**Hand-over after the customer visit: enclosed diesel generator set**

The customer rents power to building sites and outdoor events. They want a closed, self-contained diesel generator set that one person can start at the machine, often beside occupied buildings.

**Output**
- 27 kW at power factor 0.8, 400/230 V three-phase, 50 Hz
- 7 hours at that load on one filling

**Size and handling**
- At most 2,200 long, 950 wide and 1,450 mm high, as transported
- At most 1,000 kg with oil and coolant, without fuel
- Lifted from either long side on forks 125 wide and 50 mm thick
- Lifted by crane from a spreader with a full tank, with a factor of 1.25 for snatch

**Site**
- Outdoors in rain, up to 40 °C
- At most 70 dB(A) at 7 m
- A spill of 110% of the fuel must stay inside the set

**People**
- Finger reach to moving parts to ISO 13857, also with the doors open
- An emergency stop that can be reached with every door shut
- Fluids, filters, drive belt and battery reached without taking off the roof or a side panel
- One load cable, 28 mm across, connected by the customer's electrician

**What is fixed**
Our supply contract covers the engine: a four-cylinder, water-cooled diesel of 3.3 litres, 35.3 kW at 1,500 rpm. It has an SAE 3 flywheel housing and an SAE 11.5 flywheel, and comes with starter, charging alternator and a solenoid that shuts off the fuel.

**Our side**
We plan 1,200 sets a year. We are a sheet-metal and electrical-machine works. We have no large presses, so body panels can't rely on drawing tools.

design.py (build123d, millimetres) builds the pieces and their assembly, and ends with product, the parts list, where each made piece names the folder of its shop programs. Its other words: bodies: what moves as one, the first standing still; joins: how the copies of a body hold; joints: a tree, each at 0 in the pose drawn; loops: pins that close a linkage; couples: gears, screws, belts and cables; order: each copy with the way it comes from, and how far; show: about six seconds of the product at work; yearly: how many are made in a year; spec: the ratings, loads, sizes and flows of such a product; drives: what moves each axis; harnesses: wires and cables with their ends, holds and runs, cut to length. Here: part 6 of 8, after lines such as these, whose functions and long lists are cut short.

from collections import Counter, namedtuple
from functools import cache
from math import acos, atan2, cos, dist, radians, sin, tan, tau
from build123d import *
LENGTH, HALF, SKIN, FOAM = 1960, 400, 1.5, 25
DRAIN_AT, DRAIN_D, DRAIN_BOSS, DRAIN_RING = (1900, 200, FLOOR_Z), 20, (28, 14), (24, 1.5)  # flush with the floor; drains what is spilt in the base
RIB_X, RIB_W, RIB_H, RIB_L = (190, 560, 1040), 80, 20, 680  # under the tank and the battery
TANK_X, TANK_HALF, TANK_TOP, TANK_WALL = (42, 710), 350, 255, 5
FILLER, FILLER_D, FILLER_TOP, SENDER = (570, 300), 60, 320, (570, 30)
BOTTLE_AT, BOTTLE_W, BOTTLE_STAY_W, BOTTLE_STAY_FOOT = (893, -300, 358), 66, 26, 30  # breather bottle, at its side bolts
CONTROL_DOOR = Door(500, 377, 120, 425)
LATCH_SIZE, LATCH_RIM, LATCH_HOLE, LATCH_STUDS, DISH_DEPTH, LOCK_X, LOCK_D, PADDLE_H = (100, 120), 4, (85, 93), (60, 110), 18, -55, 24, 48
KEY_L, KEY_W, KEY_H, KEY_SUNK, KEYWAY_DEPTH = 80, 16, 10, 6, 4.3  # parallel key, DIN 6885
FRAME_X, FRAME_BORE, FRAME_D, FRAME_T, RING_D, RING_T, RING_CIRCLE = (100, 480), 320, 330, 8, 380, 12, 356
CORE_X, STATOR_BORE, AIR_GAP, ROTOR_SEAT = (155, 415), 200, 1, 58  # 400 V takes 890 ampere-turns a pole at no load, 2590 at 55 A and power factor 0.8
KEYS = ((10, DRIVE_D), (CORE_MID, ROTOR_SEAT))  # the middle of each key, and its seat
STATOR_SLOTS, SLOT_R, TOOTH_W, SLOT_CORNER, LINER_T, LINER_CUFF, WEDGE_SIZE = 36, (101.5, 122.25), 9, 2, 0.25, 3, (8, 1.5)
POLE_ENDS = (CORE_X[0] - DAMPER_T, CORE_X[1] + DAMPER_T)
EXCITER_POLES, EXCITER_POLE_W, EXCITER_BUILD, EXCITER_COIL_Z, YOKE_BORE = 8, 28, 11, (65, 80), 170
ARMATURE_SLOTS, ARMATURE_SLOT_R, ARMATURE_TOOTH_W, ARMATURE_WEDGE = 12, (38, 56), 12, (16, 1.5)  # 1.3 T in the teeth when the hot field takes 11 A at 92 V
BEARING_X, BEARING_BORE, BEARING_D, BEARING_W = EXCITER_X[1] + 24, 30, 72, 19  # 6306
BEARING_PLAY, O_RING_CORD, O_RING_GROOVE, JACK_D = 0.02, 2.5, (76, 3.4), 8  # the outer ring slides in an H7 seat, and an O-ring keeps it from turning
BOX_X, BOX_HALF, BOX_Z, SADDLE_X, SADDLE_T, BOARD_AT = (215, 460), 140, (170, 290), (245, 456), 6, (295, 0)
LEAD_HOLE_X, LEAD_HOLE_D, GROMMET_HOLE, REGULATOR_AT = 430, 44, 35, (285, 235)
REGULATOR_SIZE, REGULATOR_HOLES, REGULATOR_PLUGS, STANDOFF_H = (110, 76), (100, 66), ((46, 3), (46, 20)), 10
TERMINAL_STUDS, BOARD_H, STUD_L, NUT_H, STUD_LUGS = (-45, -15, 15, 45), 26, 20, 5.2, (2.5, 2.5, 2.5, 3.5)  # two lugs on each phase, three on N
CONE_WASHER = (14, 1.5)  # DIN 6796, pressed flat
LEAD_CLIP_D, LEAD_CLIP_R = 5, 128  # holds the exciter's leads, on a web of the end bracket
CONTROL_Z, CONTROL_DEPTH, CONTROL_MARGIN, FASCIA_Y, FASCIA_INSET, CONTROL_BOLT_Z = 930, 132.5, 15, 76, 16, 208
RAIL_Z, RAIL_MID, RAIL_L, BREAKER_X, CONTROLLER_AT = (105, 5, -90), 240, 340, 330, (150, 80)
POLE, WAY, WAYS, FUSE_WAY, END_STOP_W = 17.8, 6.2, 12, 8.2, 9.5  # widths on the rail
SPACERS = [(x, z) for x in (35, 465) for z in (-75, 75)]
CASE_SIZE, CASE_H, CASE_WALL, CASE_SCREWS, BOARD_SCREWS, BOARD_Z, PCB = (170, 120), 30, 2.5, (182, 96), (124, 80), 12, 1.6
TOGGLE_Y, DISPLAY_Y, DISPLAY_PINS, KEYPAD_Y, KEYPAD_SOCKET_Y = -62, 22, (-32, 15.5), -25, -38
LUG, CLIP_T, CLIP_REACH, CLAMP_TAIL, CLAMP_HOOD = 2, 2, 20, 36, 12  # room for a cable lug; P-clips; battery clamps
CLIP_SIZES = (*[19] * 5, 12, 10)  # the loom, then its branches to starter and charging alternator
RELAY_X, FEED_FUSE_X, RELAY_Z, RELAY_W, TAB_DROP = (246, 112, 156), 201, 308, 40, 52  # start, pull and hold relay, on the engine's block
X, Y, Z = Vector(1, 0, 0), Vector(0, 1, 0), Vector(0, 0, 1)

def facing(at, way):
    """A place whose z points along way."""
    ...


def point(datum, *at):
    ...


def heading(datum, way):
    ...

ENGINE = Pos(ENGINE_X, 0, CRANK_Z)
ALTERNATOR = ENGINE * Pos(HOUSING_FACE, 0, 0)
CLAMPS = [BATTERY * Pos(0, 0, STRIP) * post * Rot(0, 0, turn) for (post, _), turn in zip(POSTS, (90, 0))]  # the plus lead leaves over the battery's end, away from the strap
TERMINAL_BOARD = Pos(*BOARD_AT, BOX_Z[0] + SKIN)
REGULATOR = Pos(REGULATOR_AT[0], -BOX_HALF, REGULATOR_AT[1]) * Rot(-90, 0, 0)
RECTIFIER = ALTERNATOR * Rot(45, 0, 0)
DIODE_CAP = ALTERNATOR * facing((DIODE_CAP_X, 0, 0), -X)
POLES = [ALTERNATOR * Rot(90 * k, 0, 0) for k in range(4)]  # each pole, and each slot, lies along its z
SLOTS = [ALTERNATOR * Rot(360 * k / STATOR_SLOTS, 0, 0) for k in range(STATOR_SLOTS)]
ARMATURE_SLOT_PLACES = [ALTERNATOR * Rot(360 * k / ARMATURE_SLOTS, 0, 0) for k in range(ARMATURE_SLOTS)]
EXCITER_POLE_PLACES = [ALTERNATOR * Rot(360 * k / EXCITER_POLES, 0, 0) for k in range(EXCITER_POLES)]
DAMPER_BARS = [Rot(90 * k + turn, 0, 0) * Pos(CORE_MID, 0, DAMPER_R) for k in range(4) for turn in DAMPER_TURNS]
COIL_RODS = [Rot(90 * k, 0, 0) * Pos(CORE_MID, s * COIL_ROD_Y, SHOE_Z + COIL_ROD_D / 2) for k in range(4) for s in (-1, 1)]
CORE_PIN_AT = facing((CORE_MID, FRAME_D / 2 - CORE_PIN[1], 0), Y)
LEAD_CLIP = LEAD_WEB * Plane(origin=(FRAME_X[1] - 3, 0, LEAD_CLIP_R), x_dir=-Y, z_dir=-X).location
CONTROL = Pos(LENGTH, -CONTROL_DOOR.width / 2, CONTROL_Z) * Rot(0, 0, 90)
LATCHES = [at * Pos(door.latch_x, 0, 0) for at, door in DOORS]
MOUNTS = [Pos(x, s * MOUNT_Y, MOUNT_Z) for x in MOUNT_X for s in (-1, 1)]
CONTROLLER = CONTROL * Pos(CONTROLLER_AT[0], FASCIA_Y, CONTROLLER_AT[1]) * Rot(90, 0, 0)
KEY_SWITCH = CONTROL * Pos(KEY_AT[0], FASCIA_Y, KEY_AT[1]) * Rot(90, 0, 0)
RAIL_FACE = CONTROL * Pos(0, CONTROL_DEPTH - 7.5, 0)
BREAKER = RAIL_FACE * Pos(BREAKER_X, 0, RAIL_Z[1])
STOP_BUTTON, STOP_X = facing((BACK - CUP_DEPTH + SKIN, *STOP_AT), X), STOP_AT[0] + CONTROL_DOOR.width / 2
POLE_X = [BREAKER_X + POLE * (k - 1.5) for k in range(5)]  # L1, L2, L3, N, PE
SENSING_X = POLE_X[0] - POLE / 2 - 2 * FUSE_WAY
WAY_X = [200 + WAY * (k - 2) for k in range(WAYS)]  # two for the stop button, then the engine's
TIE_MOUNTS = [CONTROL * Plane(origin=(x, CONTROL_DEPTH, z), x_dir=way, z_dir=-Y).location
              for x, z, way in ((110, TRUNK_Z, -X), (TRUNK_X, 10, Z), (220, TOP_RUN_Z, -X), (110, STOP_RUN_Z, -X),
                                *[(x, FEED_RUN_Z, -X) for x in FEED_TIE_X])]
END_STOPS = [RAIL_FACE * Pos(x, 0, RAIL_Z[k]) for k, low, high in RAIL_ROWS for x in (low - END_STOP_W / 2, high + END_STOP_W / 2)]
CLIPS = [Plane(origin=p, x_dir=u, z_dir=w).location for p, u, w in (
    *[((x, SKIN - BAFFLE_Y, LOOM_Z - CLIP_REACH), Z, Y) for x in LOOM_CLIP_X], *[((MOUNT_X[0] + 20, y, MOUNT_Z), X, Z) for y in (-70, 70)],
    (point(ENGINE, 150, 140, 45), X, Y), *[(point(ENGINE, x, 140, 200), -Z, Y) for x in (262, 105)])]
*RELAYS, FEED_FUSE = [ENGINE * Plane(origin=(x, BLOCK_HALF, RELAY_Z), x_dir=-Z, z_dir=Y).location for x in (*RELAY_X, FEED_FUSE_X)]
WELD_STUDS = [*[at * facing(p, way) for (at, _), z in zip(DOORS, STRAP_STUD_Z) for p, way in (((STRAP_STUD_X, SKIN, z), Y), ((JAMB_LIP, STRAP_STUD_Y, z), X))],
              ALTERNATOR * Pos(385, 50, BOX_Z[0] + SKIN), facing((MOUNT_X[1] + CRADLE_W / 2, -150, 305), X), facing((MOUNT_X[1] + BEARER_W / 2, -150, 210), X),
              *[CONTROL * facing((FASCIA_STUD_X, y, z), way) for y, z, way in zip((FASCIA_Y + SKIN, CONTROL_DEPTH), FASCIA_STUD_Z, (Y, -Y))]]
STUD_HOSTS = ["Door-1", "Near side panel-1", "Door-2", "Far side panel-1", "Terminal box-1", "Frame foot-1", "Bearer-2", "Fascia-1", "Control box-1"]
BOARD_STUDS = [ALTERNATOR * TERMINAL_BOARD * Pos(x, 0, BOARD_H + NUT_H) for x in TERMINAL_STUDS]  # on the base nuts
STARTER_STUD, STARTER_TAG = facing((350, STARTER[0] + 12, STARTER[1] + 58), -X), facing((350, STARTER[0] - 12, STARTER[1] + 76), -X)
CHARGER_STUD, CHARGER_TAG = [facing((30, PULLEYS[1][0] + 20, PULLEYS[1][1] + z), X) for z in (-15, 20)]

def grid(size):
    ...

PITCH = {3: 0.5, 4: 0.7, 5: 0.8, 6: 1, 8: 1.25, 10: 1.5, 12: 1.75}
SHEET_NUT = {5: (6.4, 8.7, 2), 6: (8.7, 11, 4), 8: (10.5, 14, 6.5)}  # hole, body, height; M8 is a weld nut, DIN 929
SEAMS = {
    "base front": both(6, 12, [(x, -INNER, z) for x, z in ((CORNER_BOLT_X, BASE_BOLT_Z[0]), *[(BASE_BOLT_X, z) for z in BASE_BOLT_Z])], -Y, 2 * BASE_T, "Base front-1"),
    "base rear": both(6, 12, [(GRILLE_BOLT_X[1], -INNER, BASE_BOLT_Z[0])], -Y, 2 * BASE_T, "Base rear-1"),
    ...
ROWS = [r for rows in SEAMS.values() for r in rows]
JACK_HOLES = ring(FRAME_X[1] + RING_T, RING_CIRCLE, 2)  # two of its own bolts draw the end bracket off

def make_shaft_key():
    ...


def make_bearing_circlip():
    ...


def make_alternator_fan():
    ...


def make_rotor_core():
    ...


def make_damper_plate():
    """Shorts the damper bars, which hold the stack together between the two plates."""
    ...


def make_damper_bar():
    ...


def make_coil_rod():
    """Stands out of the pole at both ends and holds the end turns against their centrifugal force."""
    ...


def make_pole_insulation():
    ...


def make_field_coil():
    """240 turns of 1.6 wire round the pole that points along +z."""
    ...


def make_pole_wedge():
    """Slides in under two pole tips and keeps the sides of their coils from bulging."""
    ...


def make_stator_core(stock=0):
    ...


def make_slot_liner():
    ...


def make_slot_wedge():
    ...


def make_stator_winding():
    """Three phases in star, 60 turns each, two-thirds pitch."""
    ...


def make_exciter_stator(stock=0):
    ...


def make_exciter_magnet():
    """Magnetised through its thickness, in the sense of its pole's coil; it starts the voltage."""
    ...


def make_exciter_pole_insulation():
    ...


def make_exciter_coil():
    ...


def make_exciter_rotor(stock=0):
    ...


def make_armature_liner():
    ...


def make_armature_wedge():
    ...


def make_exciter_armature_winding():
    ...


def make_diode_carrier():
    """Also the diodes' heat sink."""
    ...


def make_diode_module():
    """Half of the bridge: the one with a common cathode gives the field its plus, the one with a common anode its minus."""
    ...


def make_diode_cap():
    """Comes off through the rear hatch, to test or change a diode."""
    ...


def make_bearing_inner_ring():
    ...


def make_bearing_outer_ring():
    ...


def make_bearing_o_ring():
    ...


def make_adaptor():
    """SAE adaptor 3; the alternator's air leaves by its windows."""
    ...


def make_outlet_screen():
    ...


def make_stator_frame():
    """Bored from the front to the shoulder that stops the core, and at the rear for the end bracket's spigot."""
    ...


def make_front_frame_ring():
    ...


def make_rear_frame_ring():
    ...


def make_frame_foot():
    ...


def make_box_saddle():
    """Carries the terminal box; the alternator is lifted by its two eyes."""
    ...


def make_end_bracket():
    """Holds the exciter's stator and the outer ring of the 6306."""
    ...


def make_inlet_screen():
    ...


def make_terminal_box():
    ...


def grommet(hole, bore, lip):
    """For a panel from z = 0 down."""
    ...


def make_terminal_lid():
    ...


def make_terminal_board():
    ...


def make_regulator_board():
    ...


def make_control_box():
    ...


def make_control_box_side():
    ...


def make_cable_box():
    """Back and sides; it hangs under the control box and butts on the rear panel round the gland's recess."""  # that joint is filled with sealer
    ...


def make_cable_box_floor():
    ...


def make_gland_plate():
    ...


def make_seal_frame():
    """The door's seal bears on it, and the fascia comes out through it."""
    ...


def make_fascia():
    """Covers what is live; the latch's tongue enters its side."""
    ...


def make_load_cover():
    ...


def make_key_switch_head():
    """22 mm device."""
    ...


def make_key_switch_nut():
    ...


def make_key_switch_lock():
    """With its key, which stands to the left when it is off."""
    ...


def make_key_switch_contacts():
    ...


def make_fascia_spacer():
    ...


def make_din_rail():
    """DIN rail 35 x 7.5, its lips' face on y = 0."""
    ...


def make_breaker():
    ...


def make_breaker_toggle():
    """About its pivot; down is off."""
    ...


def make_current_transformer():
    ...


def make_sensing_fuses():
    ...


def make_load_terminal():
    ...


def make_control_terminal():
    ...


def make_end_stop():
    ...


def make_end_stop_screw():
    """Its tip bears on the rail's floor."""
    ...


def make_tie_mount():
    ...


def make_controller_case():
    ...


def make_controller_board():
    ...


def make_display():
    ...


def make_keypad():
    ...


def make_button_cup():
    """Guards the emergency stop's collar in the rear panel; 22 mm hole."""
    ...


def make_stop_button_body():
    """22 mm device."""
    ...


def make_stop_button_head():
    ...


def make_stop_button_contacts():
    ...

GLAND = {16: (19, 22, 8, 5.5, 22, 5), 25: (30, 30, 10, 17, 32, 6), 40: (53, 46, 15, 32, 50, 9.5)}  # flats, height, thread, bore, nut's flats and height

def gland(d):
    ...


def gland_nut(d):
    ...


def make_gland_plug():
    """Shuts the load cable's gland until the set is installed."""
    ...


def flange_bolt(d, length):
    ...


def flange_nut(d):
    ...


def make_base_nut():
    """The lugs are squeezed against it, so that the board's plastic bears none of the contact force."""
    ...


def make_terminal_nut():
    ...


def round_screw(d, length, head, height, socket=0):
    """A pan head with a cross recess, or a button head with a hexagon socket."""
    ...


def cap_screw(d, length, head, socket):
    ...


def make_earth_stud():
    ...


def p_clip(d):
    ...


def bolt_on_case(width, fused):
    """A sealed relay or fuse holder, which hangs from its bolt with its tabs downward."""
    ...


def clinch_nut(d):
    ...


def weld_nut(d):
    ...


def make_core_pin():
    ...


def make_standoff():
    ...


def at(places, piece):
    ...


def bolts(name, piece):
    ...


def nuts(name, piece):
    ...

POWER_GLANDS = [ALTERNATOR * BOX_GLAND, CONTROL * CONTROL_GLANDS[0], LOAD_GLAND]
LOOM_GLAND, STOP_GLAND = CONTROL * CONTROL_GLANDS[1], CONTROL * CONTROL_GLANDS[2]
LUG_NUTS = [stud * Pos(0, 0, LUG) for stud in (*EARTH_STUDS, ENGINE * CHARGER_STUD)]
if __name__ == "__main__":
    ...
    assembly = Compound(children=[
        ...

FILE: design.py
        *at([ALTERNATOR * Pos(x, 0, seat / 2 - KEY_SUNK) for x, seat in KEYS], make_shaft_key()),  # Shaft key
        ALTERNATOR * make_alternator_fan(),  # Alternator fan-1
        ALTERNATOR * make_rotor_core(),  # Rotor core-1
        *at([ALTERNATOR * Pos(x, 0, 0) for x in (POLE_ENDS[0], CORE_X[1])], make_damper_plate()),  # Damper plate
        *at([ALTERNATOR * place for place in DAMPER_BARS], make_damper_bar()),  # Damper bar
        *at([ALTERNATOR * place for place in COIL_RODS], make_coil_rod()),  # Coil rod
        *at(POLES, make_pole_insulation()),  # Pole insulation
        *at(POLES, make_field_coil()),  # Field coil
        *at(POLES, make_pole_wedge()),  # Pole wedge
        RECTIFIER * make_diode_carrier(),  # Diode carrier-1
        RECTIFIER * make_diode_module(),  # Plus diode module-1
        RECTIFIER * Rot(180, 0, 0) * make_diode_module(),  # Minus diode module-1
        DIODE_CAP * make_diode_cap(),  # Diode cap-1
        ALTERNATOR * make_exciter_rotor(),  # Exciter rotor-1
        *at(ARMATURE_SLOT_PLACES, make_armature_liner()),  # Armature liner
        *at(ARMATURE_SLOT_PLACES, make_armature_wedge()),  # Armature wedge
        ALTERNATOR * make_exciter_armature_winding(),  # Exciter armature winding-1
        ALTERNATOR * facing((BEARING_X, 0, 0), X) * make_bearing_inner_ring(),  # Bearing inner ring-1
        ALTERNATOR * facing((BEARING_X, 0, 0), X) * make_bearing_outer_ring(),  # Bearing outer ring-1
        ALTERNATOR * facing((BEARING_X + BEARING_W, 0, 0), X) * make_bearing_circlip(),  # Bearing circlip-1
        ALTERNATOR * make_adaptor(),  # Adaptor-1
        *at([ALTERNATOR * Rot(turn, 0, 0) for turn in (0, 180)], make_outlet_screen()),  # Outlet screen
        ALTERNATOR * make_stator_frame(),  # Stator frame-1
        ALTERNATOR * make_front_frame_ring(),  # Front frame ring-1
        ALTERNATOR * make_rear_frame_ring(),  # Rear frame ring-1
        ALTERNATOR * make_frame_foot(),  # Frame foot-1
        *at([ALTERNATOR * Pos(x, 0, 0) for x in SADDLE_X], make_box_saddle()),  # Box saddle
        ALTERNATOR * make_stator_core(),  # Stator core-1
        ALTERNATOR * CORE_PIN_AT * make_core_pin(),  # Core pin-1
        *at(SLOTS, make_slot_liner()),  # Slot liner
        *at(SLOTS, make_slot_wedge()),  # Slot wedge
        ALTERNATOR * make_stator_winding(),  # Stator winding-1
        ALTERNATOR * make_end_bracket(),  # End bracket-1
        ALTERNATOR * facing((BEARING_X + BEARING_W / 2, 0, 0), X) * make_bearing_o_ring(),  # Bearing O-ring-1
        ALTERNATOR * LEAD_CLIP * p_clip(LEAD_CLIP_D),  # Exciter lead clip-1
        ALTERNATOR * make_inlet_screen(),  # Inlet screen-1
        ALTERNATOR * make_exciter_stator(),  # Exciter stator-1
        *at(EXCITER_POLE_PLACES[::EXCITER_POLES // 2], make_exciter_magnet()),  # Exciter magnet
        *at(EXCITER_POLE_PLACES, make_exciter_pole_insulation()),  # Exciter pole insulation
        *at(EXCITER_POLE_PLACES, make_exciter_coil()),  # Exciter coil
        ALTERNATOR * make_terminal_box(),  # Terminal box-1
        ALTERNATOR * Pos(LEAD_HOLE_X, 0, BOX_Z[0] + SKIN) * grommet(GROMMET_HOLE, 28, 3.5),  # Lead grommet-1
        ALTERNATOR * make_terminal_lid(),  # Terminal lid-1
        ALTERNATOR * TERMINAL_BOARD * make_terminal_board(),  # Terminal board-1
        *at([stud * Pos(0, 0, -NUT_H) for stud in BOARD_STUDS], make_base_nut()),  # Base nut
        *at([stud * Pos(0, 0, lugs) for stud, lugs in zip(BOARD_STUDS, STUD_LUGS)], make_terminal_nut()),  # Terminal nut
        ALTERNATOR * REGULATOR * Pos(0, 0, STANDOFF_H) * make_regulator_board(),  # Regulator board-1
        *at([ALTERNATOR * REGULATOR * Pos(*p) for p in grid(REGULATOR_HOLES)], make_standoff()),  # Standoff

        CONTROL * make_control_box(),  # Control box-1
        *at([CONTROL * Pos(x, 0, 0) for x in (-CONTROL_MARGIN - SKIN, CONTROL_DOOR.width + CONTROL_MARGIN)], make_control_box_side()),  # Control box side
        CONTROL * make_seal_frame(),  # Seal frame-1
        make_cable_box(),  # Cable box-1
        make_cable_box_floor(),  # Cable box floor-1
        make_gland_plate(),  # Gland plate-1
        CONTROL * make_fascia(),  # Fascia-1
        CONTROL * make_load_cover(),  # Load cover-1
        KEY_SWITCH * make_key_switch_head(),  # Key switch head-1
        KEY_SWITCH * make_key_switch_nut(),  # Key switch nut-1
        KEY_SWITCH * make_key_switch_lock(),  # Key switch lock-1
        KEY_SWITCH * make_key_switch_contacts(),  # Key switch contacts-1
        *at([CONTROL * facing((x, CONTROL_DEPTH, z), -Y) for x, z in SPACERS], make_fascia_spacer()),  # Fascia spacer
        *at([RAIL_FACE * Pos(RAIL_MID, 0, z) for z in RAIL_Z], make_din_rail()),  # DIN rail
        RAIL_FACE * Pos(POLE_X[1], 0, RAIL_Z[0]) * make_current_transformer(),  # Current transformer-1
        RAIL_FACE * Pos(SENSING_X, 0, RAIL_Z[0]) * make_sensing_fuses(),  # Sensing fuses-1
        BREAKER * make_breaker(),  # Breaker-1
        BREAKER * Pos(0, TOGGLE_Y, 0) * make_breaker_toggle(),  # Breaker toggle-1
        *at([RAIL_FACE * Pos(x, 0, RAIL_Z[2]) for x in POLE_X[:4]], make_load_terminal()),  # Load terminal
        RAIL_FACE * Pos(POLE_X[4], 0, RAIL_Z[2]) * make_load_terminal(),  # Earth terminal-1
        *at([RAIL_FACE * Pos(x, 0, RAIL_Z[2]) for x in WAY_X], make_control_terminal()),  # Control terminal
        *at(TIE_MOUNTS, make_tie_mount()),  # Tie mount
        *at(END_STOPS, make_end_stop()),  # End stop
        *at([stop * facing((0, -9.5, 0), -Y) for stop in END_STOPS], make_end_stop_screw()),  # End stop screw
        CONTROLLER * make_controller_case(),  # Controller case-1
        CONTROLLER * Pos(0, 0, BOARD_Z) * Rot(180, 0, 0) * make_controller_board(),  # Controller board-1
        CONTROLLER * Pos(0, DISPLAY_Y, CASE_H - CASE_WALL) * make_display(),  # Display-1
        CONTROLLER * Pos(0, KEYPAD_Y, CASE_H) * make_keypad(),  # Keypad-1
        STOP_BUTTON * make_button_cup(),  # Button cup-1
        STOP_BUTTON * make_stop_button_body(),  # Stop button body-1
        STOP_BUTTON * make_stop_button_head(),  # Stop button head-1
        STOP_BUTTON * make_stop_button_contacts(),  # Stop button contacts-1
        *at(POWER_GLANDS, gland(40)),  # Gland M40
        *at(POWER_GLANDS, gland_nut(40)),  # Gland nut M40
        POWER_GLANDS[2] * Pos(0, 0, GLAND[40][1]) * make_gland_plug(),  # Gland plug-1
        LOOM_GLAND * gland(25),  # Gland M25-1
        LOOM_GLAND * gland_nut(25),  # Gland nut M25-1
        STOP_GLAND * gland(16),  # Gland M16-1
        STOP_GLAND * gland_nut(16),  # Gland nut M16-1
        *at(CLIPS[:-2], p_clip(CLIP_SIZES[0])),  # P-clip
        CLIPS[-2] * p_clip(CLIP_SIZES[-2]),  # Starter lead clip-1
        CLIPS[-1] * p_clip(CLIP_SIZES[-1]),  # Charger lead clip-1
        FEED_FUSE * bolt_on_case(32, fused=True),  # Feed fuse holder-1
        *at(RELAYS[:2], bolt_on_case(RELAY_W, fused=True)),  # Fused relay
        RELAYS[2] * bolt_on_case(RELAY_W, fused=False),  # Relay-1
        *at(WELD_STUDS, make_earth_stud()),  # Earth stud

        *at(LUG_NUTS, flange_nut(6)),  # Lug nut
        ENGINE * STARTER_STUD * Pos(0, 0, LUG) * flange_nut(8),  # Starter nut-1

        *bolts("Bolt M5x10", flange_bolt(5, 10)),  # Bolt M5x10
        *bolts("Bolt M5x16", flange_bolt(5, 16)),  # Bolt M5x16
        *bolts("Bolt M6x12", flange_bolt(6, 12)),  # Bolt M6x12
        *bolts("Bolt M6x16", flange_bolt(6, 16)),  # Bolt M6x16
        *bolts("Bolt M6x20", flange_bolt(6, 20)),  # Bolt M6x20
        *bolts("Bolt M8x12", flange_bolt(8, 12)),  # Bolt M8x12
        *bolts("Bolt M8x16", flange_bolt(8, 16)),  # Bolt M8x16
        *bolts("Bolt M8x20", flange_bolt(8, 20)),  # Bolt M8x20
        *bolts("Bolt M8x25", flange_bolt(8, 25)),  # Bolt M8x25
        *bolts("Bolt M8x30", flange_bolt(8, 30)),  # Bolt M8x30
        *bolts("Exhaust bolt M8x20", flange_bolt(8, 20)),  # Exhaust bolt M8x20
        *bolts("Exhaust bolt M8x30", flange_bolt(8, 30)),  # Exhaust bolt M8x30
        *bolts("Cap screw M10x25", cap_screw(10, 25, 16, 8)),  # Cap screw M10x25
        *bolts("Hub bolt M12x30", flange_bolt(12, 30)),  # Hub bolt M12x30
        *bolts("Bolt M10x30", flange_bolt(10, 30)),  # Bolt M10x30
        *bolts("Bolt M12x25", flange_bolt(12, 25)),  # Bolt M12x25
        *bolts("Button screw M6x12", round_screw(6, 12, 10.5, 3.3, socket=4)),  # Button screw M6x12
        *bolts("Pan screw M5x10", round_screw(5, 10, 9.5, 3.7)),  # Pan screw M5x10
        *bolts("Pan screw M3x6", round_screw(3, 6, 5.6, 2.4)),  # Pan screw M3x6
        *bolts("Tapping screw 3.5x9.5", round_screw(3.5, 9.5, 6.6, 2.9)),  # Tapping screw 3.5x9.5
        *nuts("Clinch nut M5", clinch_nut(5)),  # Clinch nut M5
        *nuts("Clinch nut M6", clinch_nut(6)),  # Clinch nut M6
        *nuts("Weld nut M8", weld_nut(8)),  # Weld nut M8
        *nuts("Nut M6", flange_nut(6)),  # Nut M6
        *nuts("Exhaust nut M8", flange_nut(8)),  # Exhaust nut M8
    ])


# ---------------------------------------------------------------- the product: pieces
def copies(piece, last, first=1):
    return [f"{piece}-{n}" for n in range(first, last + 1)]


def number_fasteners():
    """For each seam, its rows with the copies of their bolts and nuts."""
    used = Counter()

    def take(piece, count):
        used[piece] += count
        return copies(piece, used[piece], used[piece] - count + 1) if piece else []

    return {seam: [(r, take(r.bolt, len(r.seats)), take(r.nut, len(r.seats))) for r in rows] for seam, rows in SEAMS.items()}


FASTENERS = number_fasteners()
FASTENED = [entry for entries in FASTENERS.values() for entry in entries]


def thread(male, d, start, end, pitch=None):
    return {"male": male, "d": d, "pitch": pitch or PITCH[d], "from": [round(v, 3) for v in start], "to": [round(v, 3) for v in end]}


def tapped(piece, datum):
    """The threads of the bolts that are turned straight into a piece."""
    return [thread(False, r.d, point(datum.inverse() * seat, 0, 0, -r.grip), point(datum.inverse() * seat, 0, 0, -r.grip - r.depth))
            for r in ROWS if r.host == f"{piece}-1" and not r.nut for seat in r.seats]


def made(material, finish, *names, **more):
    return {name: {"folder": name.lower().replace(" ", "_"), "material": material, "finish": finish, **more} for name in names}


def bought(unit, material, finish, grams, **more):
    """The pieces of one bought unit, with the grams of each."""
    return {name: {"bought": unit, "material": material, "finish": finish, "grams": g, **more} for name, g in grams.items()}


GREEN, ENGINE_GREEN, BLACK, ZINC = "#0fae9f paint", "#169f90 paint", "#1c1c1f paint", "zinc steel"
DIESEL = "diesel engine 4 cylinders 3.3 l, 35.3 kW at 1500 rpm, SAE 3 / 11.5, with 12 V starter, fuel solenoid and charging alternator"
FILTER_UNIT, BOTTLE_UNIT, CLEANER_UNIT = "spin-on fuel filter with water trap and head", "crankcase breather bottle 0.3 l", "dry air cleaner 160 mm with paper element"
LATCH_UNIT, CAP_UNIT = "recessed paddle slam latch 126 x 128, with sprung bolt and key lock", "exhaust rain cap 76 mm"
FLEX_UNIT = "exhaust connector DN50: straight bellows 80 and 240 long on a rigid elbow, with oval flanges, in a clipped glass fibre sleeve"
FAN_UNIT, KEY_UNIT = "engine pusher fan 436 mm, 7 blades, moulded round a steel centre plate", "key-operated off-on switch for a 22 mm hole, snap-on 1 NO contact block 10 A"
STOP_UNIT, BREAKER_UNIT = "latching push-pull mushroom emergency stop switch for a 22 mm hole, screw-on 2 NC contact block", "generator circuit breaker 4-pole B63 400 V 6 kA, with toggle and twin terminals"

PIECES = {
    **made("mild steel S235", GREEN, "Base floor", "Near rail", "Far rail", "Base front", "Base rear", "Fork pocket", "Floor rib", "Bearer", "Door sill", "Tank strap",
           "Battery tray", "Battery strap", "Bottle stay", "Strap ledge", "Tank stop", "Rain pipe"),
    **made("steel DC01", GREEN, "Front frame", "Front cover", "Lining retainer", "Near side panel", "Far side panel", "Near grille panel", "Far grille panel",
           "Near inlet baffle", "Far inlet baffle", "Rear panel", "Roof", "Door", "Door ledge", "Control door", "Control door ledge", "Button cup", "Rear hatch", "Filter hatch",
           "Vent guard", "Service hatch", "Cable box", "Cable box floor", "Gland plate"),
    **made("structural steel S355", GREEN, "Lifting eye", "Eye doubler", "Near door header", "Far door header", "Panel foot"),
    **made("mild steel S235", GREEN, "Lifting strut", "Strut end"),
    **made("HDPE", "#c9ced6 plastic", "Fuel tank"),
    **made("PP", "#232326 plastic", "Grille"),
    **made("foam", "#1a1a1c foam", "Roof lining", "Side lining", "Cover lining", "Baffle lining", "Rear lining", "Radiator seal", "Door lining", "Control door lining",
           "Rear roof lining", "Door seal", "Control door seal"),  # the seals are soft EPDM sponge with half-open cells
    **made("PC", "clear", "Window"),
    **made("mild steel S235", ENGINE_GREEN, "Engine foot", "Foot gusset", "Radiator arm", "Filter shelf", "Stator frame", "Front frame ring", "Rear frame ring",
           "Frame foot", "Box saddle"),
    **made("steel DC01", BLACK, "Bulkhead", "Slot cover", "Fan shroud", "Near fan guard", "Far fan guard", "Pulley guard", "Cleaner bracket", "Bracket gusset",
           "Outlet screen", "Inlet screen", "Diode cap", "Control box", "Control box side", "Seal frame", "Fascia", "Belt cover", "Load cover"),
    **made("steel DC01", "#a8a09a paint", "Heat shield", "Shield stay"),  # heat-resistant paint, as on the silencer
    **made("mild steel S235", BLACK, "Exhaust flange", "Exhaust pipe", "Silencer shell", "Silencer top", "Silencer baffle", "Silencer bottom", "Silencer foot",
           "Silencer stay", "Tail pipe", "Radiator stay", "Tank shield"),
    **made("structural steel S355", "blackened steel", "Coupling disc", "Pressure plate", "Diode carrier"),
    **made("steel C45", "steel", "Coupling hub", "Rotor shaft"),
    **made("aluminium A356", "aluminium", "Alternator fan"),
    **made("cast iron", ENGINE_GREEN, "Adaptor", "End bracket"),
    **made("electrical steel M800-65A", "dark grey steel", "Rotor core", "Exciter rotor", "Exciter stator"),
    **made("electrical steel M400-50A", "dark grey steel", "Stator core"),
    **made("copper winding", "copper", "Field coil", "Stator winding", "Exciter coil", "Exciter armature winding"),
    **made("aluminium 1350", "aluminium", "Damper plate", "Damper bar"),
    **made("insulation winding", "#e8dfc4 plastic", "Pole insulation", "Exciter pole insulation"),  # aramid paper
    **made("aramid paper", "#e8dfc4 plastic", "Slot liner", "Armature liner"),
    **made("pultruded GRP", "#b9c08a plastic", "Slot wedge", "Armature wedge", "Pole wedge", "Coil rod"),
    **made("steel DC01", ENGINE_GREEN, "Terminal box", "Terminal lid"),
    **made("FR4", "green", "Regulator board", "Controller board"),
    **made("ABS V0", "dark grey plastic", "Controller case"),

    **bought(DIESEL, "cast iron", ENGINE_GREEN, {"Cylinder block": 128000, "Cylinder head": 42000, "Rocker cover": 2500, "Gear case": 24000, "Sump": 22000,
                                                 "Flywheel housing": 26000, "Injection pump": 12000, "Starter": 6500}),  # with its oil
    **bought(DIESEL, "steel", "steel", {"Flywheel": 68000, "Fan pulley": 2500, "Charging pulley": 400}),
    **bought(DIESEL, "cast iron", "#3a3735 paint", {"Exhaust manifold": 6000}),
    **bought(DIESEL, "aluminium", "aluminium", {"Charging alternator": 3600, "Data plate": 5}),
    **bought(DIESEL, "aluminium", BLACK, {"Pump plate": 2}),
    **bought(DIESEL, "rubber EPDM", "black rubber", {"Fan belt": 110}),
    **bought(DIESEL, "steel", ZINC, {"Feed banjo": 60, "Supply banjo": 60, "Return union": 60, "Stop lever": 110, "Oil pressure switch": 60}),
    **bought(DIESEL, "steel", "white paint", {"Oil filter": 550}),
    **bought(DIESEL, "PA6", "black plastic", {"Oil filler cap": 60}),
    **bought(DIESEL, "PA6", "#f09a12 plastic", {"Dipstick": 30}),
    **bought(DIESEL, "steel", ZINC, {"Stop solenoid": 850}),
    **bought(DIESEL, "steel", "#6d6a68 plastic", {"Solenoid plunger": 200}),
    **bought("insulating terminal boot 20 mm", "rubber EPDM", "#d8323a plastic", {"Terminal boot": 4}),
    **bought("insulating terminal boot 20 mm, grey", "rubber EPDM", "grey plastic", {"Earth boot": 4}),
    **bought(FILTER_UNIT, "aluminium", "aluminium", {"Fuel filter head": 600}),
    **bought(FILTER_UNIT, "steel", "white paint", {"Fuel filter": 650}),
    **bought(BOTTLE_UNIT, "aluminium", "aluminium", {"Breather bottle head": 150}),
    **bought(BOTTLE_UNIT, "PA6", "black plastic", {"Breather bottle": 90}),
    **bought("coolant overflow bottle 1 l", "PP", "white plastic", {"Overflow bottle": 250}),
    **bought("engine radiator, core 444 x 500, with 0.9 bar cap", "aluminium", BLACK, {"Radiator": 17000}),  # with its coolant
    **bought(FAN_UNIT, "PA6-GF30", "black plastic", {"Cooling fan": 830}),
    **bought(FAN_UNIT, "steel", ZINC, {"Fan centre": 280}),
    **bought(CLEANER_UNIT, "PP", "black plastic", {"Air cleaner": 1050}),
    **bought(CLEANER_UNIT, "card", "#e8dfc4 plastic", {"Air filter element": 350}),
    **bought(FLEX_UNIT, "stainless steel 304", "stainless steel", {"Exhaust flex": 1450, "Sleeve clip": 16}),
    **bought(FLEX_UNIT, "glass fabric", "light grey fabric", {"Flex sleeve": 190}),
    **bought("two-bolt exhaust gasket 50 x 90, graphite on a steel core", "graphite", "dark grey steel", {"Exhaust gasket": 12}),
    **bought("glass fibre exhaust wrap tape 50 x 2, 550 C", "glass fabric", "light grey fabric", {"Exhaust lagging": 115}),
    **bought("glass fibre exhaust wrap tape 100 x 2, 550 C", "glass fabric", "light grey fabric", {"Silencer lagging": 2300}),
    **bought("worm-drive hose clip 220-240", "stainless steel 304", "stainless steel", {"Silencer band": 48}, flexible=True),
    **bought("worm-drive hose clip 50-70", "stainless steel 304", "stainless steel", {"Lagging clip": 18}, flexible=True),
    **bought(CAP_UNIT, "steel", BLACK, {"Rain cap clamp": 280, "Rain flap": 330}),
    **bought(CAP_UNIT, "steel", ZINC, {"Rain cap pivot": 10}),
    **bought("formed coolant hose 34 x 42", "rubber EPDM", "black rubber", {"Top hose": 170}),
    **bought("formed coolant hose 34 x 42, two bends", "rubber EPDM", "black rubber", {"Bottom hose": 280}),
    **bought("formed air hose 44 x 52", "rubber EPDM", "black rubber", {"Air hose": 335}),
    **bought("formed air elbow 44 x 52, 90 degrees", "rubber EPDM", "black rubber", {"Inlet hose": 160}),
    **{name: {"bought": f"{kind}, {length} long", "material": "rubber NBR", "finish": "black rubber", "grams": g} for name, kind, length, g in (
        ("Overflow hose", "coolant hose 6 x 10", 1230, 72), ("Breather hose", "oil hose 16 x 22", 680, 150), ("Supply hose", "fuel hose 8 x 15", 640, 100),
        ("Return hose", "fuel hose 8 x 15", 670, 105), ("Feed line", "fuel line 6 x 9", 270, 12), ("Filtered line", "fuel line 6 x 9", 400, 17),
        ("Drain hose", "coolant drain hose 12 x 22", 440, 135))},
    **bought("barbed hose plug 13, brass", "brass", "brass", {"Hose plug": 38}),
    **bought("worm-drive hose clip 32-50", "stainless steel 304", "stainless steel", {"Coolant clip": 14}, flexible=True),
    **bought("worm-drive hose clip 40-60", "stainless steel 304", "stainless steel", {"Air clip": 20}, flexible=True),
    **bought("worm-drive hose clip 16-27", "stainless steel 304", "stainless steel", {"Oil hose clip": 6}),
    **bought("cable tie 3.6 x 200, nylon, 180 N", "PA6", "black plastic", {"Hose tie": 0.7}, flexible=True),
    **bought("worm-drive hose clip 10-16", "stainless steel 304", "stainless steel", {"Fuel clip": 4}),
    **bought("stepless ear hose clip 8.0-9.5, 5 wide", "stainless steel 304", "stainless steel", {"Ear clip": 0.8}),
    **bought("spin-weld filler neck 60 x 6, 65 high", "HDPE", "#c9ced6 plastic", {"Filler neck": 75},
             threads=[thread(True, FILLER_D, (0, 0, FILLER_TOP - TANK_TOP - 20), (0, 0, FILLER_TOP - TANK_TOP), 6)]),
    **bought("weld boss M20 x 1.5, 36 x 14, spigot 28", "mild steel S235", GREEN, {"Drain boss": 72}, threads=[thread(False, DRAIN_D, (0, 0, DRAIN_BOSS[1]), (0, 0, 0), 1.5)]),
    **bought("flat sealing ring DIN 7603 20 x 24 x 1.5, copper, for M20", "copper, annealed", "copper", {"Drain ring": 1.76}),
    **bought("screw plug DIN908 M20x1.5, steel, hexagon socket 10", "mild steel S235", ZINC, {"Drain plug": 42}, threads=[thread(True, DRAIN_D, (0, 0, 0), (0, 0, -14), 1.5)]),
    **bought("vented fuel cap 60 x 6", "PA6", "black plastic", {"Fuel cap": 50}, threads=[thread(False, FILLER_D, (0, 0, -18), (0, 0, 0), 6)]),
    **bought("push-in tank elbow with dip tube, hose 8", "steel", ZINC, {"Tank elbow": 90}),
    **bought("push-in fuel level sender 150 mm, 10 to 180 ohm", "acetal (POM)", "black plastic", {"Level sender": 90}),
    **bought("rubber tank grommet for a 20 mm hole, shank 14", "rubber NBR", "black rubber", {"Elbow bush": 3}),
    **bought("rubber tank grommet for a 44 mm hole, shank 38", "rubber NBR", "black rubber", {"Sender bush": 8}),
    **bought("captive rubber engine mount 80 x 50 M12, 180 kg", "steel", BLACK, {"Mount": 550}),
    **bought("lead-acid starter battery 12 V 65 Ah, 242 x 175 x 190", "PP", "black plastic", {"Battery": 15500}),
    **bought("battery post clamp +, for 35 mm2", "brass", "tin", {"Plus clamp": 90}),
    **bought("battery post clamp -, for 35 mm2", "brass", "tin", {"Minus clamp": 90}),
    **bought("snap-on cover for a battery clamp, red", "rubber EPDM", "#d8323a plastic", {"Post cover": 34}),
    **bought("coated steel P-clip 19, M6", "steel", "black rubber", {"P-clip": 14}),
    **bought("coated steel P-clip 12, M6", "steel", "black rubber", {"Starter lead clip": 11}),
    **bought("coated steel P-clip 10, M6", "steel", "black rubber", {"Charger lead clip": 10, "Overflow clip": 10}),
    **bought("silicone-coated steel P-clip 5, M6", "steel", "black rubber", {"Exciter lead clip": 7}),
    **bought("sealed bolt-on holder with blade fuse 5 A 32 V, two tabs 6.3", "PA6-GF30", "black plastic", {"Feed fuse holder": 30}),
    **bought("sealed bolt-on relay 12 V 70 A with slow-blow maxi blade fuse 30 A, four tabs", "PA6-GF30", "black plastic", {"Fused relay": 65}),
    **bought("sealed bolt-on relay 12 V 30 A, four tabs 6.3", "PA6-GF30", "black plastic", {"Relay": 45}),
    **bought("earthing weld stud M6 x 12 with contact flange", "mild steel S235", "copper plated steel", {"Earth stud": 3}, threads=[thread(True, 6, (0, 0, 1), (0, 0, 12))]),
    **bought("stainless surface hinge 86 x 84", "stainless steel 304", "stainless steel", {"Hinge post leaf": 100, "Hinge door leaf": 100, "Hinge pin": 20}),
    **bought(LATCH_UNIT, "stainless steel 304", "stainless steel", {"Latch dish": 300}, threads=[thread(True, 5, (x, 0, z), (x, 10, z)) for x, z in grid(LATCH_STUDS)]),
    **bought(LATCH_UNIT, "stainless steel 304", "stainless steel", {"Latch paddle": 80, "Latch bolt": 130}),
    **bought(LATCH_UNIT, "rubber EPDM", "black rubber", {"Latch gasket": 5}),
    **bought(LATCH_UNIT, "zinc", "black plastic", {"Lock barrel": 50}),
    **bought("slam latch tongue 32, cranked 42", "steel", ZINC, {"Cranked tongue": 145}),
    **bought("slam latch tongue 32, flat", "steel", ZINC, {"Flat tongue": 85}),
    **bought("parallel key 16 x 10 x 80, DIN 6885 A", "steel C45", "steel", {"Shaft key": 96}),
    **bought("ferrite block magnet Y30, 60 x 8 x 4", "ferrite magnet", "dark grey steel", {"Exciter magnet": 9.4}),
    **bought("hardened spacer washer 10.5 x 18 x 5, 45 HRC, ground faces", "steel C45", "blackened steel", {"Disc washer": 6.6}),
    **bought("hex flange bolt M12 x 30, plain flange, class 10.9, DIN 6921, with thread locker", "steel, class 10.9", "blackened steel", {"Hub bolt M12x30": 50},
             threads=[thread(True, 12, (0, 0, 0), (0, 0, -30))]),
    **bought("spacer sleeve 8.4 x 12 x 3.2, stainless A2", "stainless steel 304", "stainless steel", {"Stay sleeve": 1.5}),
    **bought("large washer 8.4 x 24 x 2, stainless A2, DIN 9021", "stainless steel 304", "stainless steel", {"Stay washer": 6.3}),
    **bought("three-diode rectifier module, common cathode, 25 A 800 V, with varistor and insulated base", "PBT-GF30", "black plastic", {"Plus diode module": 35}),
    **bought("three-diode rectifier module, common anode, 25 A 800 V, with varistor and insulated base", "PBT-GF30", "black plastic", {"Minus diode module": 35}),
    "Bearing inner ring": {"bought": "BEARING 6306"},
    "Bearing outer ring": {"bought": "BEARING 6306"},
    "Bearing O-ring": {"bought": "ORING 72x2.5"},
    "Core pin": {"bought": "ISO2338 10x14"},
    **bought("shaft circlip DIN 471 30 x 1.5, groove 28.6 x 1.6", "spring steel", "blackened steel", {"Bearing circlip": 3.3}, flexible=True),
    **bought("silicone grommet for a 35 mm hole, 35 x 28, 1.5 mm panel", "silicone", "black rubber", {"Lead grommet": 5}),
    **bought("terminal board, 4 studs M6, 690 V 100 A", "BMC", "brown plastic", {"Terminal board": 330},
             threads=[thread(True, 6, (x, 0, BOARD_H), (x, 0, BOARD_H + STUD_L)) for x in TERMINAL_STUDS]),
    **bought("hexagon nut M6, brass, ISO 4032", "brass", "brass", {"Base nut": 2.6}, threads=[thread(False, 6, (0, 0, 0), (0, 0, NUT_H))]),
    **bought("hexagon nut M6 with captive conical washer 14 x 1.5, class 8, zinc plated", "steel, class 8", ZINC, {"Terminal nut": 3.8},
             threads=[thread(False, 6, (0, 0, CONE_WASHER[1]), (0, 0, CONE_WASHER[1] + NUT_H))]),
    **bought("hexagon spacer M5 x 55, tapped both ends", "steel", ZINC, {"Fascia spacer": 33},
             threads=[thread(False, 5, (0, 0, 0), (0, 0, 12)), thread(False, 5, (0, 0, 55), (0, 0, 43))]),
    **bought(f"DIN rail 35 x 7.5, {RAIL_L} long", "steel", ZINC, {"DIN rail": 125}),
    **bought("rail current transformer 3 x 64/1 A, windows 10 at 17.8", "PC V0", "black plastic", {"Current transformer": 260}),
    **bought(BREAKER_UNIT, "PA6-GF30 V0", "light grey plastic", {"Breaker": 460}),
    **bought(BREAKER_UNIT, "PA6-GF30 V0", "black plastic", {"Breaker toggle": 12}),
    **bought("rail terminal 35 mm2 125 A, low", "PA6 V0", "grey plastic", {"Load terminal": 55}),
    **bought("rail earth terminal 35 mm2, low, bonded to the rail by its foot", "PA6 V0", "#9cb92c plastic", {"Earth terminal": 80}),
    **bought("rail terminal 6 mm2 41 A, narrow", "PA6 V0", "grey plastic", {"Control terminal": 10}),
    **bought("rail end stop 9.5", "PA6 V0", "grey plastic", {"End stop": 8}, threads=[thread(False, 4, (0, -12, 0), (0, 0, 0))]),
    **bought(KEY_UNIT, "PA6", "black plastic", {"Key switch head": 12}, threads=[thread(True, 22, (0, 0, -SKIN), (0, 0, -12), 1.5)]),
    **bought(KEY_UNIT, "PA6", "grey plastic", {"Key switch nut": 2}, threads=[thread(False, 22, (0, 0, -SKIN), (0, 0, -SKIN - 5), 1.5)]),
    **bought(KEY_UNIT, "zinc", "chrome", {"Key switch lock": 24}),
    **bought(KEY_UNIT, "PA6", "grey plastic", {"Key switch contacts": 20}),
    **bought("rail fuse terminal block 500 V, three fuses 5x20 2 A and a neutral link", "PA6 V0", "black plastic", {"Sensing fuses": 70}),
    **bought("self-adhesive stand-off cable tie mount 19 x 19, 25 high", "PA6", "white plastic", {"Tie mount": 2}),
    **bought("character LCD module 1602, 16 x 2, 80 x 36, 5 V", "glass", "#7fa04a plastic", {"Display": 32}),
    **bought("membrane keypad, 4 keys", "PET", "light grey plastic", {"Keypad": 8}),
    **bought(STOP_UNIT, "PA6", "black plastic", {"Stop button body": 14}, threads=[thread(True, 22, (0, 0, -13), (0, 0, -0.5), 1.5)]),
    **bought(STOP_UNIT, "PA6", "red plastic", {"Stop button head": 14}),
    **bought(STOP_UNIT, "PA6", "grey plastic", {"Stop button contacts": 32}, threads=[thread(False, 22, (0, 0, -SKIN), (0, 0, -14), 1.5)]),
    **bought("sealing plug 32 for a cable gland, nylon", "PA6", "red plastic", {"Gland plug": 23}),
    **bought("closed rubber grommet for a 70 mm hole", "rubber NBR", "black rubber", {"Blind grommet": 20}),
    **bought("blind rivet 4.8 x 8, dome, aluminium, grip 2.5 to 4", "aluminium", GREEN, {"Blind rivet": 1}, set=True),
    "End stop screw": {"bought": "ISO4026 M4x16"},
    "Cap screw M10x25": {"bought": "ISO4762 M10x25"},  # set with thread locker
    "Standoff": {"bought": "STANDOFF M3x10"},
    "Button screw M6x12": {"bought": "ISO7380 M6x12", "finish": "stainless steel"},  # set with thread locker
    "Pan screw M5x10": {"bought": "ISO7045 M5x10"},
    "Pan screw M3x6": {"bought": "ISO7045 M3x6"},
    "Tapping screw 3.5x9.5": {"bought": "TAPPING 3.5x9.5"},
    "Clinch nut M5": {"bought": "CLINCH M5"},
    "Clinch nut M6": {"bought": "CLINCH M6"},
    **bought("hexagon weld nut M8, DIN 929, unplated", "mild steel S235", GREEN, {"Weld nut M8": 6}, threads=[thread(False, 8, (0, 0, SHEET_NUT[8][2]), (0, 0, -0.9))]),
}
for size, (_, _, screw, _, _, high) in GLAND.items():
    name = f"cable gland M{size} x 1.5, nylon, IP68"
    PIECES |= bought(name, "PA6", "black plastic", {f"Gland M{size}": size}, threads=[thread(True, size, (0, 0, 0), (0, 0, -screw), 1.5)])
    PIECES |= bought(name, "PA6", "black plastic", {f"Gland nut M{size}": size / 5}, threads=[thread(False, size, (0, 0, -SKIN), (0, 0, -SKIN - high), 1.5)])
for size, long in sorted({(r.d, r.length) for r in ROWS if r.bolt.startswith("Bolt")}):
    PIECES |= bought(f"hex flange bolt M{size} x {long}, serrated, class 8.8, zinc plated, DIN 6921", "steel, class 8.8", ZINC,
                     {f"Bolt M{size}x{long}": round(size ** 2 * (long + 3.5 * size) / 162, 1)}, threads=[thread(True, size, (0, 0, 0), (0, 0, -long))])
for long, weight in ((20, 19), (30, 23)):  # zinc would melt on the exhaust
    PIECES |= bought(f"hex flange bolt M8 x {long}, serrated, stainless A2-70, DIN 6921", "stainless steel 304", "stainless steel",
                     {f"Exhaust bolt M8x{long}": weight}, threads=[thread(True, 8, (0, 0, 0), (0, 0, -long))])
PIECES |= bought("flange nut M8, serrated, stainless A2, DIN 6923", "stainless steel 304", "stainless steel", {"Exhaust nut M8": 7}, threads=[thread(False, 8, (0, 0, 0), (0, 0, 8))])
for name, size, weight in (("Nut M5", 5, 2), ("Nut M6", 6, 3), ("Lug nut", 6, 3), ("Starter nut", 8, 7)):
    PIECES |= bought(f"flange nut M{size}, serrated, class 8, zinc plated, DIN 6923", "steel, class 8", ZINC, {name: weight}, threads=[thread(False, size, (0, 0, 0), (0, 0, size))])
for datum, names in ((ENGINE, ("Cylinder block", "Cylinder head", "Flywheel housing", "Flywheel", "Fan pulley", "Exhaust manifold", "Radiator", "Air cleaner")),
                     (ALTERNATOR, ("Coupling hub", "Adaptor", "Rear frame ring", "Diode carrier", "End bracket")),
                     (MOUNTS[0], ("Mount",)), (LATCHES[0], ("Latch bolt",)), (Pos(*BOTTLE_AT), ("Breather bottle head",)),
                     (CLAMPS[0], ("Plus clamp",)), (CLAMPS[1], ("Minus clamp",))):
    for name in names:
        PIECES[name]["threads"] = tapped(name, datum)
PIECES["End bracket"]["threads"] += [thread(False, JACK_D, p, Vector(p) - X * RING_T) for p in JACK_HOLES]
for name, size, long, stud in (("Starter", 8, 14, STARTER_STUD), ("Charging alternator", 6, 12, CHARGER_STUD)):
    PIECES[name]["threads"] = [thread(True, size, stud.position, point(stud, 0, 0, long))]

# ---------------------------------------------------------------- the product: what holds and what moves
DOOR_NAMES, TONGUES = ("near door", "far door", "control door"), (*copies("Cranked tongue", 2), "Flat tongue-1")
DOOR_PARTS = [("Door-1", "Door lining-1", "Door seal-1"), ("Door-2", "Door lining-2", "Door seal-2"),
              ("Control door-1", "Window-1", "Control door lining-1", "Control door seal-1")]
DOOR_LEDGES = [copies("Door ledge", 2), copies("Door ledge", 4, 3), copies("Control door ledge", 2)]
RAIL_DEVICES = [["End stop-1", "Sensing fuses-1", "Current transformer-1", "End stop-2"],
                ["End stop-3", ["Breaker-1", "Breaker toggle-1"], "End stop-4"],
                ["End stop-5", *copies("Control terminal", WAYS), "End stop-6", "End stop-7", *copies("Load terminal", 4), "Earth terminal-1", "End stop-8"]]
BOOT_NAMES, CLIP_NAMES = [*copies("Terminal boot", 3), "Earth boot-1"], [*copies("P-clip", len(CLIPS) - 2), "Starter lead clip-1", "Charger lead clip-1"]
RELAY_NAMES = [*copies("Fused relay", 2), "Relay-1"]
TANK_BUSHES = {"Elbow bush-1": "Tank elbow-1", "Elbow bush-2": "Tank elbow-2", "Sender bush-1": "Level sender-1"}
DIODE_MODULES, ARMATURE_LINERS, ARMATURE_WEDGES = ["Plus diode module-1", "Minus diode module-1"], copies("Armature liner", ARMATURE_SLOTS), copies("Armature wedge", ARMATURE_SLOTS)
HOSE_ENDS = {"Top hose-1": ("Cylinder head-1", "Radiator-1"), "Bottom hose-1": ("Radiator-1", "Gear case-1"), "Air hose-1": ("Air cleaner-1", "Cylinder head-1"),
             "Overflow hose-1": ("Radiator-1", "Overflow bottle-1"), "Breather hose-1": ("Cylinder head-1", "Breather bottle head-1"),
             "Supply hose-1": ("Supply banjo-1", "Tank elbow-1"), "Return hose-1": ("Return union-1", "Tank elbow-2"),
             "Feed line-1": ("Feed banjo-1", "Fuel filter head-1"), "Filtered line-1": ("Fuel filter head-1", "Injection pump-1"),
             "Drain hose-1": ("Cylinder block-1", "Hose plug-1"), "Inlet hose-1": ("Air cleaner-1",)}
HOSE_CLIPS = {"Top hose-1": copies("Coolant clip", 2), "Bottom hose-1": copies("Coolant clip", 4, 3), "Air hose-1": copies("Air clip", 2),
              "Supply hose-1": copies("Fuel clip", 2), "Return hose-1": copies("Fuel clip", 4, 3), "Inlet hose-1": ["Air clip-3"],
              "Breather hose-1": copies("Oil hose clip", 2), "Drain hose-1": copies("Oil hose clip", 4, 3),
              "Feed line-1": copies("Ear clip", 2), "Filtered line-1": copies("Ear clip", 4, 3)}


def joined(how, host, *others):
    return [[other, host, how] for other in others]


def with_fasteners(*members):
    return [*members, *[name for r, screws, nuts_ in FASTENED if r.host in members for name in screws + nuts_],
            *[f"{piece}-{n}" for n, host in enumerate(STUD_HOSTS, 1) if host in members for piece in ("Earth stud", "Lug nut")]]


JOINS = [
    # MIG fillet welds, stitched on sheet under 3 mm and run all round on the exhaust and the base's tray; nuts are projection-welded and studs stud-welded
    *joined("weld", "Base floor-1", "Near rail-1", "Far rail-1", "Base front-1", "Base rear-1", *copies("Floor rib", len(RIB_X)), "Battery tray-1", *copies("Bottle stay", 2),
            "Drain boss-1", "Rain pipe-1"),
    *[j for n, rail in enumerate(("Near rail-1", "Far rail-1"), 1)
      for j in joined("weld", rail, "Base front-1", "Base rear-1", *copies("Fork pocket", 2 * n, 2 * n - 1), *copies("Bearer", 2), f"Door sill-{n}")],
    *[j for n in (1, 2) for j in joined("weld", f"Engine foot-{n}", f"Foot gusset-{n}", f"Radiator arm-{n}", f"Filter shelf-{n}")],
    *[j for n in (1, 2) for j in joined("weld", f"Radiator arm-{n}", f"Foot gusset-{n}", f"Filter shelf-{n}")],
    *joined("weld", "Base front-1", "Strap ledge-1"),
    *[j for n, panel in enumerate(("Near side", "Near grille", "Far side", "Far grille"), 1) for j in joined("weld", f"{panel} panel-1", f"Eye doubler-{n}", f"Panel foot-{n}")],
    *joined("weld", "Lifting strut-1", *copies("Strut end", 2)),
    *joined("weld", "Heat shield-1", "Shield stay-1"),
    *joined("weld", "Cleaner bracket-1", *copies("Bracket gusset", 2)),
    *joined("weld", "Silencer shell-1", "Silencer top-1", "Silencer bottom-1", *copies("Silencer baffle", 2)),
    *joined("weld", "Silencer top-1", "Exhaust pipe-1", "Tail pipe-1", "Silencer stay-1"),
    *joined("weld", "Silencer foot-1", "Silencer bottom-1", "Tank shield-1"),
    *joined("weld", "Exhaust pipe-1", "Exhaust flange-1"),
    *joined("linked", "Exhaust pipe-1", "Exhaust lagging-1"),
    *joined("clamp", "Exhaust lagging-1", *copies("Lagging clip", 2)),
    *joined("linked", "Silencer shell-1", "Silencer lagging-1"),
    *joined("clamp", "Silencer lagging-1", *copies("Silencer band", 2)),
    *joined("weld", "Stator frame-1", "Front frame ring-1", "Rear frame ring-1", "Frame foot-1", *copies("Box saddle", 2)),
    *joined("weld", "Terminal box-1", *copies("Box saddle", 2)),
    *joined("weld", "Control box-1", *copies("Control box side", 2)),
    *joined("weld", "Seal frame-1", "Control box-1", *copies("Control box side", 2)),  # the box's seams are filled with sealer
    *joined("weld", "Rear panel-1", "Button cup-1"),
    *joined("weld", "Front frame-1", "Vent guard-1"),
    *joined("weld", "Service hatch-1", "Far inlet baffle-1"),
    *joined("weld", "Cable box-1", "Cable box floor-1", "Gland plate-1"),
    *joined("weld", "Cable box floor-1", "Gland plate-1"),
    *[j for (door, *_), ledges in zip(DOOR_PARTS, DOOR_LEDGES) for j in joined("weld", door, *ledges)],
    *[[f"Earth stud-{n}", host, "weld"] for n, host in enumerate(STUD_HOSTS, 1)],
    *[j for r, _, names in FASTENED if r.host for j in joined("weld" if r.nut == "Weld nut M8" else "press", r.host, *names)],
    *joined("press", "Terminal box-1", *copies("Standoff", 4)),
    *joined("weld", "Fuel tank-1", "Filler neck-1"),  # spun in
    *joined("snap", "Fuel tank-1", *TANK_BUSHES),
    *[[fitting, bush, "press"] for bush, fitting in TANK_BUSHES.items()],
    *joined("press", "Rotor shaft-1", *copies("Shaft key", 2), "Coupling hub-1", "Alternator fan-1", "Rotor core-1", "Diode carrier-1", "Exciter rotor-1", "Bearing inner ring-1"),
    *joined("snap", "Rotor shaft-1", "Bearing circlip-1"),
    *[j for n in (1, 2) for j in joined("weld", f"Damper plate-{n}", *copies("Damper bar", len(DAMPER_BARS)))],  # TIG
    *joined("press", "Stator frame-1", "Stator core-1", "Core pin-1"),
    *joined("snap", "Terminal box-1", "Lead grommet-1"),
    *joined("press", "End bracket-1", "Exciter stator-1"),
    *joined("snap", "End bracket-1", "Bearing O-ring-1"),
    *joined("press", "Bearing O-ring-1", "Bearing outer ring-1"),  # squeezed by a fifth; the ring slides through it as the shaft grows
    *[j for name, ends in HOSE_ENDS.items() for j in joined("press", name, *ends)],  # stretched over their stubs
    *[j for name, clips in HOSE_CLIPS.items() for j in joined("clamp", name, *clips)],
    *[j for name in ("Breather hose-1", "Return hose-1") for j in joined("tie", name, *copies("Hose tie", 2))],
    *joined("clamp", "Battery-1", "Plus clamp-1", "Minus clamp-1"),
    *joined("snap", "Plus clamp-1", "Post cover-1"),
    *joined("snap", "Key switch head-1", "Key switch contacts-1"),
    *joined("clamp", "Tail pipe-1", "Rain cap clamp-1"),
    *joined("snap", "Near grille panel-1", *copies("Grille", 10)),
    *joined("snap", "Service hatch-1", *copies("Grille", 20, 11)),
    *joined("snap", "Roof-1", "Blind grommet-1"),
    *joined("press", "Gland M40-3", "Gland plug-1"),  # the gland's cap draws its own rubber ring tight round it
    *joined("press", "Stop solenoid-1", *BOOT_NAMES[1:]),
    *joined("press", "Oil pressure switch-1", BOOT_NAMES[0]),
    # varnish holds the windings; foam, window, keypad and tie mounts are self-adhesive
    *joined("glue", "Rotor core-1", *copies("Coil rod", len(COIL_RODS)), *copies("Pole insulation", 4)),
    *[j for n in range(1, 5) for j in joined("glue", f"Field coil-{n}", f"Pole insulation-{n}", f"Pole wedge-{n}")],
    *joined("glue", "Stator core-1", *copies("Slot liner", STATOR_SLOTS), *copies("Slot wedge", STATOR_SLOTS)),
    *joined("glue", "Stator winding-1", *copies("Slot liner", STATOR_SLOTS)),
    *joined("glue", "Exciter stator-1", *copies("Exciter pole insulation", EXCITER_POLES), *copies("Exciter magnet", 2)),
    *[[f"Exciter coil-{n}", f"Exciter pole insulation-{n}", "glue"] for n in range(1, EXCITER_POLES + 1)],
    *joined("glue", "Exciter rotor-1", *ARMATURE_LINERS, *ARMATURE_WEDGES),
    *joined("glue", "Exciter armature winding-1", *ARMATURE_LINERS),
    *[j for parts in DOOR_PARTS for j in joined("glue", *parts)],
    *[[lining, panel, "glue"] for lining, panel in (
        ("Roof lining-1", "Roof-1"), ("Rear roof lining-1", "Roof-1"), ("Side lining-1", "Near side panel-1"), ("Side lining-2", "Far side panel-1"), ("Cover lining-1", "Front cover-1"),
        ("Baffle lining-1", "Near inlet baffle-1"), ("Baffle lining-2", "Far inlet baffle-1"), ("Rear lining-1", "Rear hatch-1"), ("Radiator seal-1", "Bulkhead-1"))],
    *joined("glue", "Controller case-1", "Keypad-1"),
    *joined("glue", "Control box-1", *copies("Tie mount", len(TIE_MOUNTS))),
    *joined("solder", "Controller board-1", "Display-1"),
]

BODIES = {
    "frame": ["Base floor-1"],  # engine and alternator rock a few millimetres on their rubber mounts, and count as frame
    "rotor": with_fasteners("Flywheel-1", *copies("Coupling disc", 2), "Coupling hub-1", "Rotor shaft-1", *copies("Shaft key", 2), "Alternator fan-1", "Rotor core-1",
                            *copies("Damper plate", 2), *copies("Damper bar", len(DAMPER_BARS)), *copies("Coil rod", len(COIL_RODS)), *copies("Pole insulation", 4),
                            *copies("Field coil", 4), *copies("Pole wedge", 4), "Diode carrier-1", *DIODE_MODULES, "Exciter rotor-1",
                            *ARMATURE_LINERS, *ARMATURE_WEDGES, "Exciter armature winding-1", "Bearing inner ring-1", "Bearing circlip-1",
                            "Pressure plate-1", *copies("Disc washer", 8)),
    "fan": with_fasteners("Fan pulley-1", "Cooling fan-1", "Fan centre-1"),
    "charger": ["Charging pulley-1"],
    "plunger": ["Solenoid plunger-1"],
    "stop lever": ["Stop lever-1"],
    "rain flap": ["Rain flap-1"],
    "toggle": ["Breaker toggle-1"],
    "stop button": ["Stop button head-1"],
    "key": ["Key switch lock-1"],
}


def joint(name, kind, moves, datum, place, axis, on="frame", **more):
    return {"name": name, "type": kind, "on": on, "moves": moves, "at": list(point(datum, *place)), "axis": list(heading(datum, axis)), **more}


def pin_in_slot(slotted, pinned, datum, place, axis):
    return {"between": [slotted, pinned], "type": "slot", "at": list(point(datum, *place)), "axis": list(heading(datum, axis)), "along": list(heading(datum, Y))}
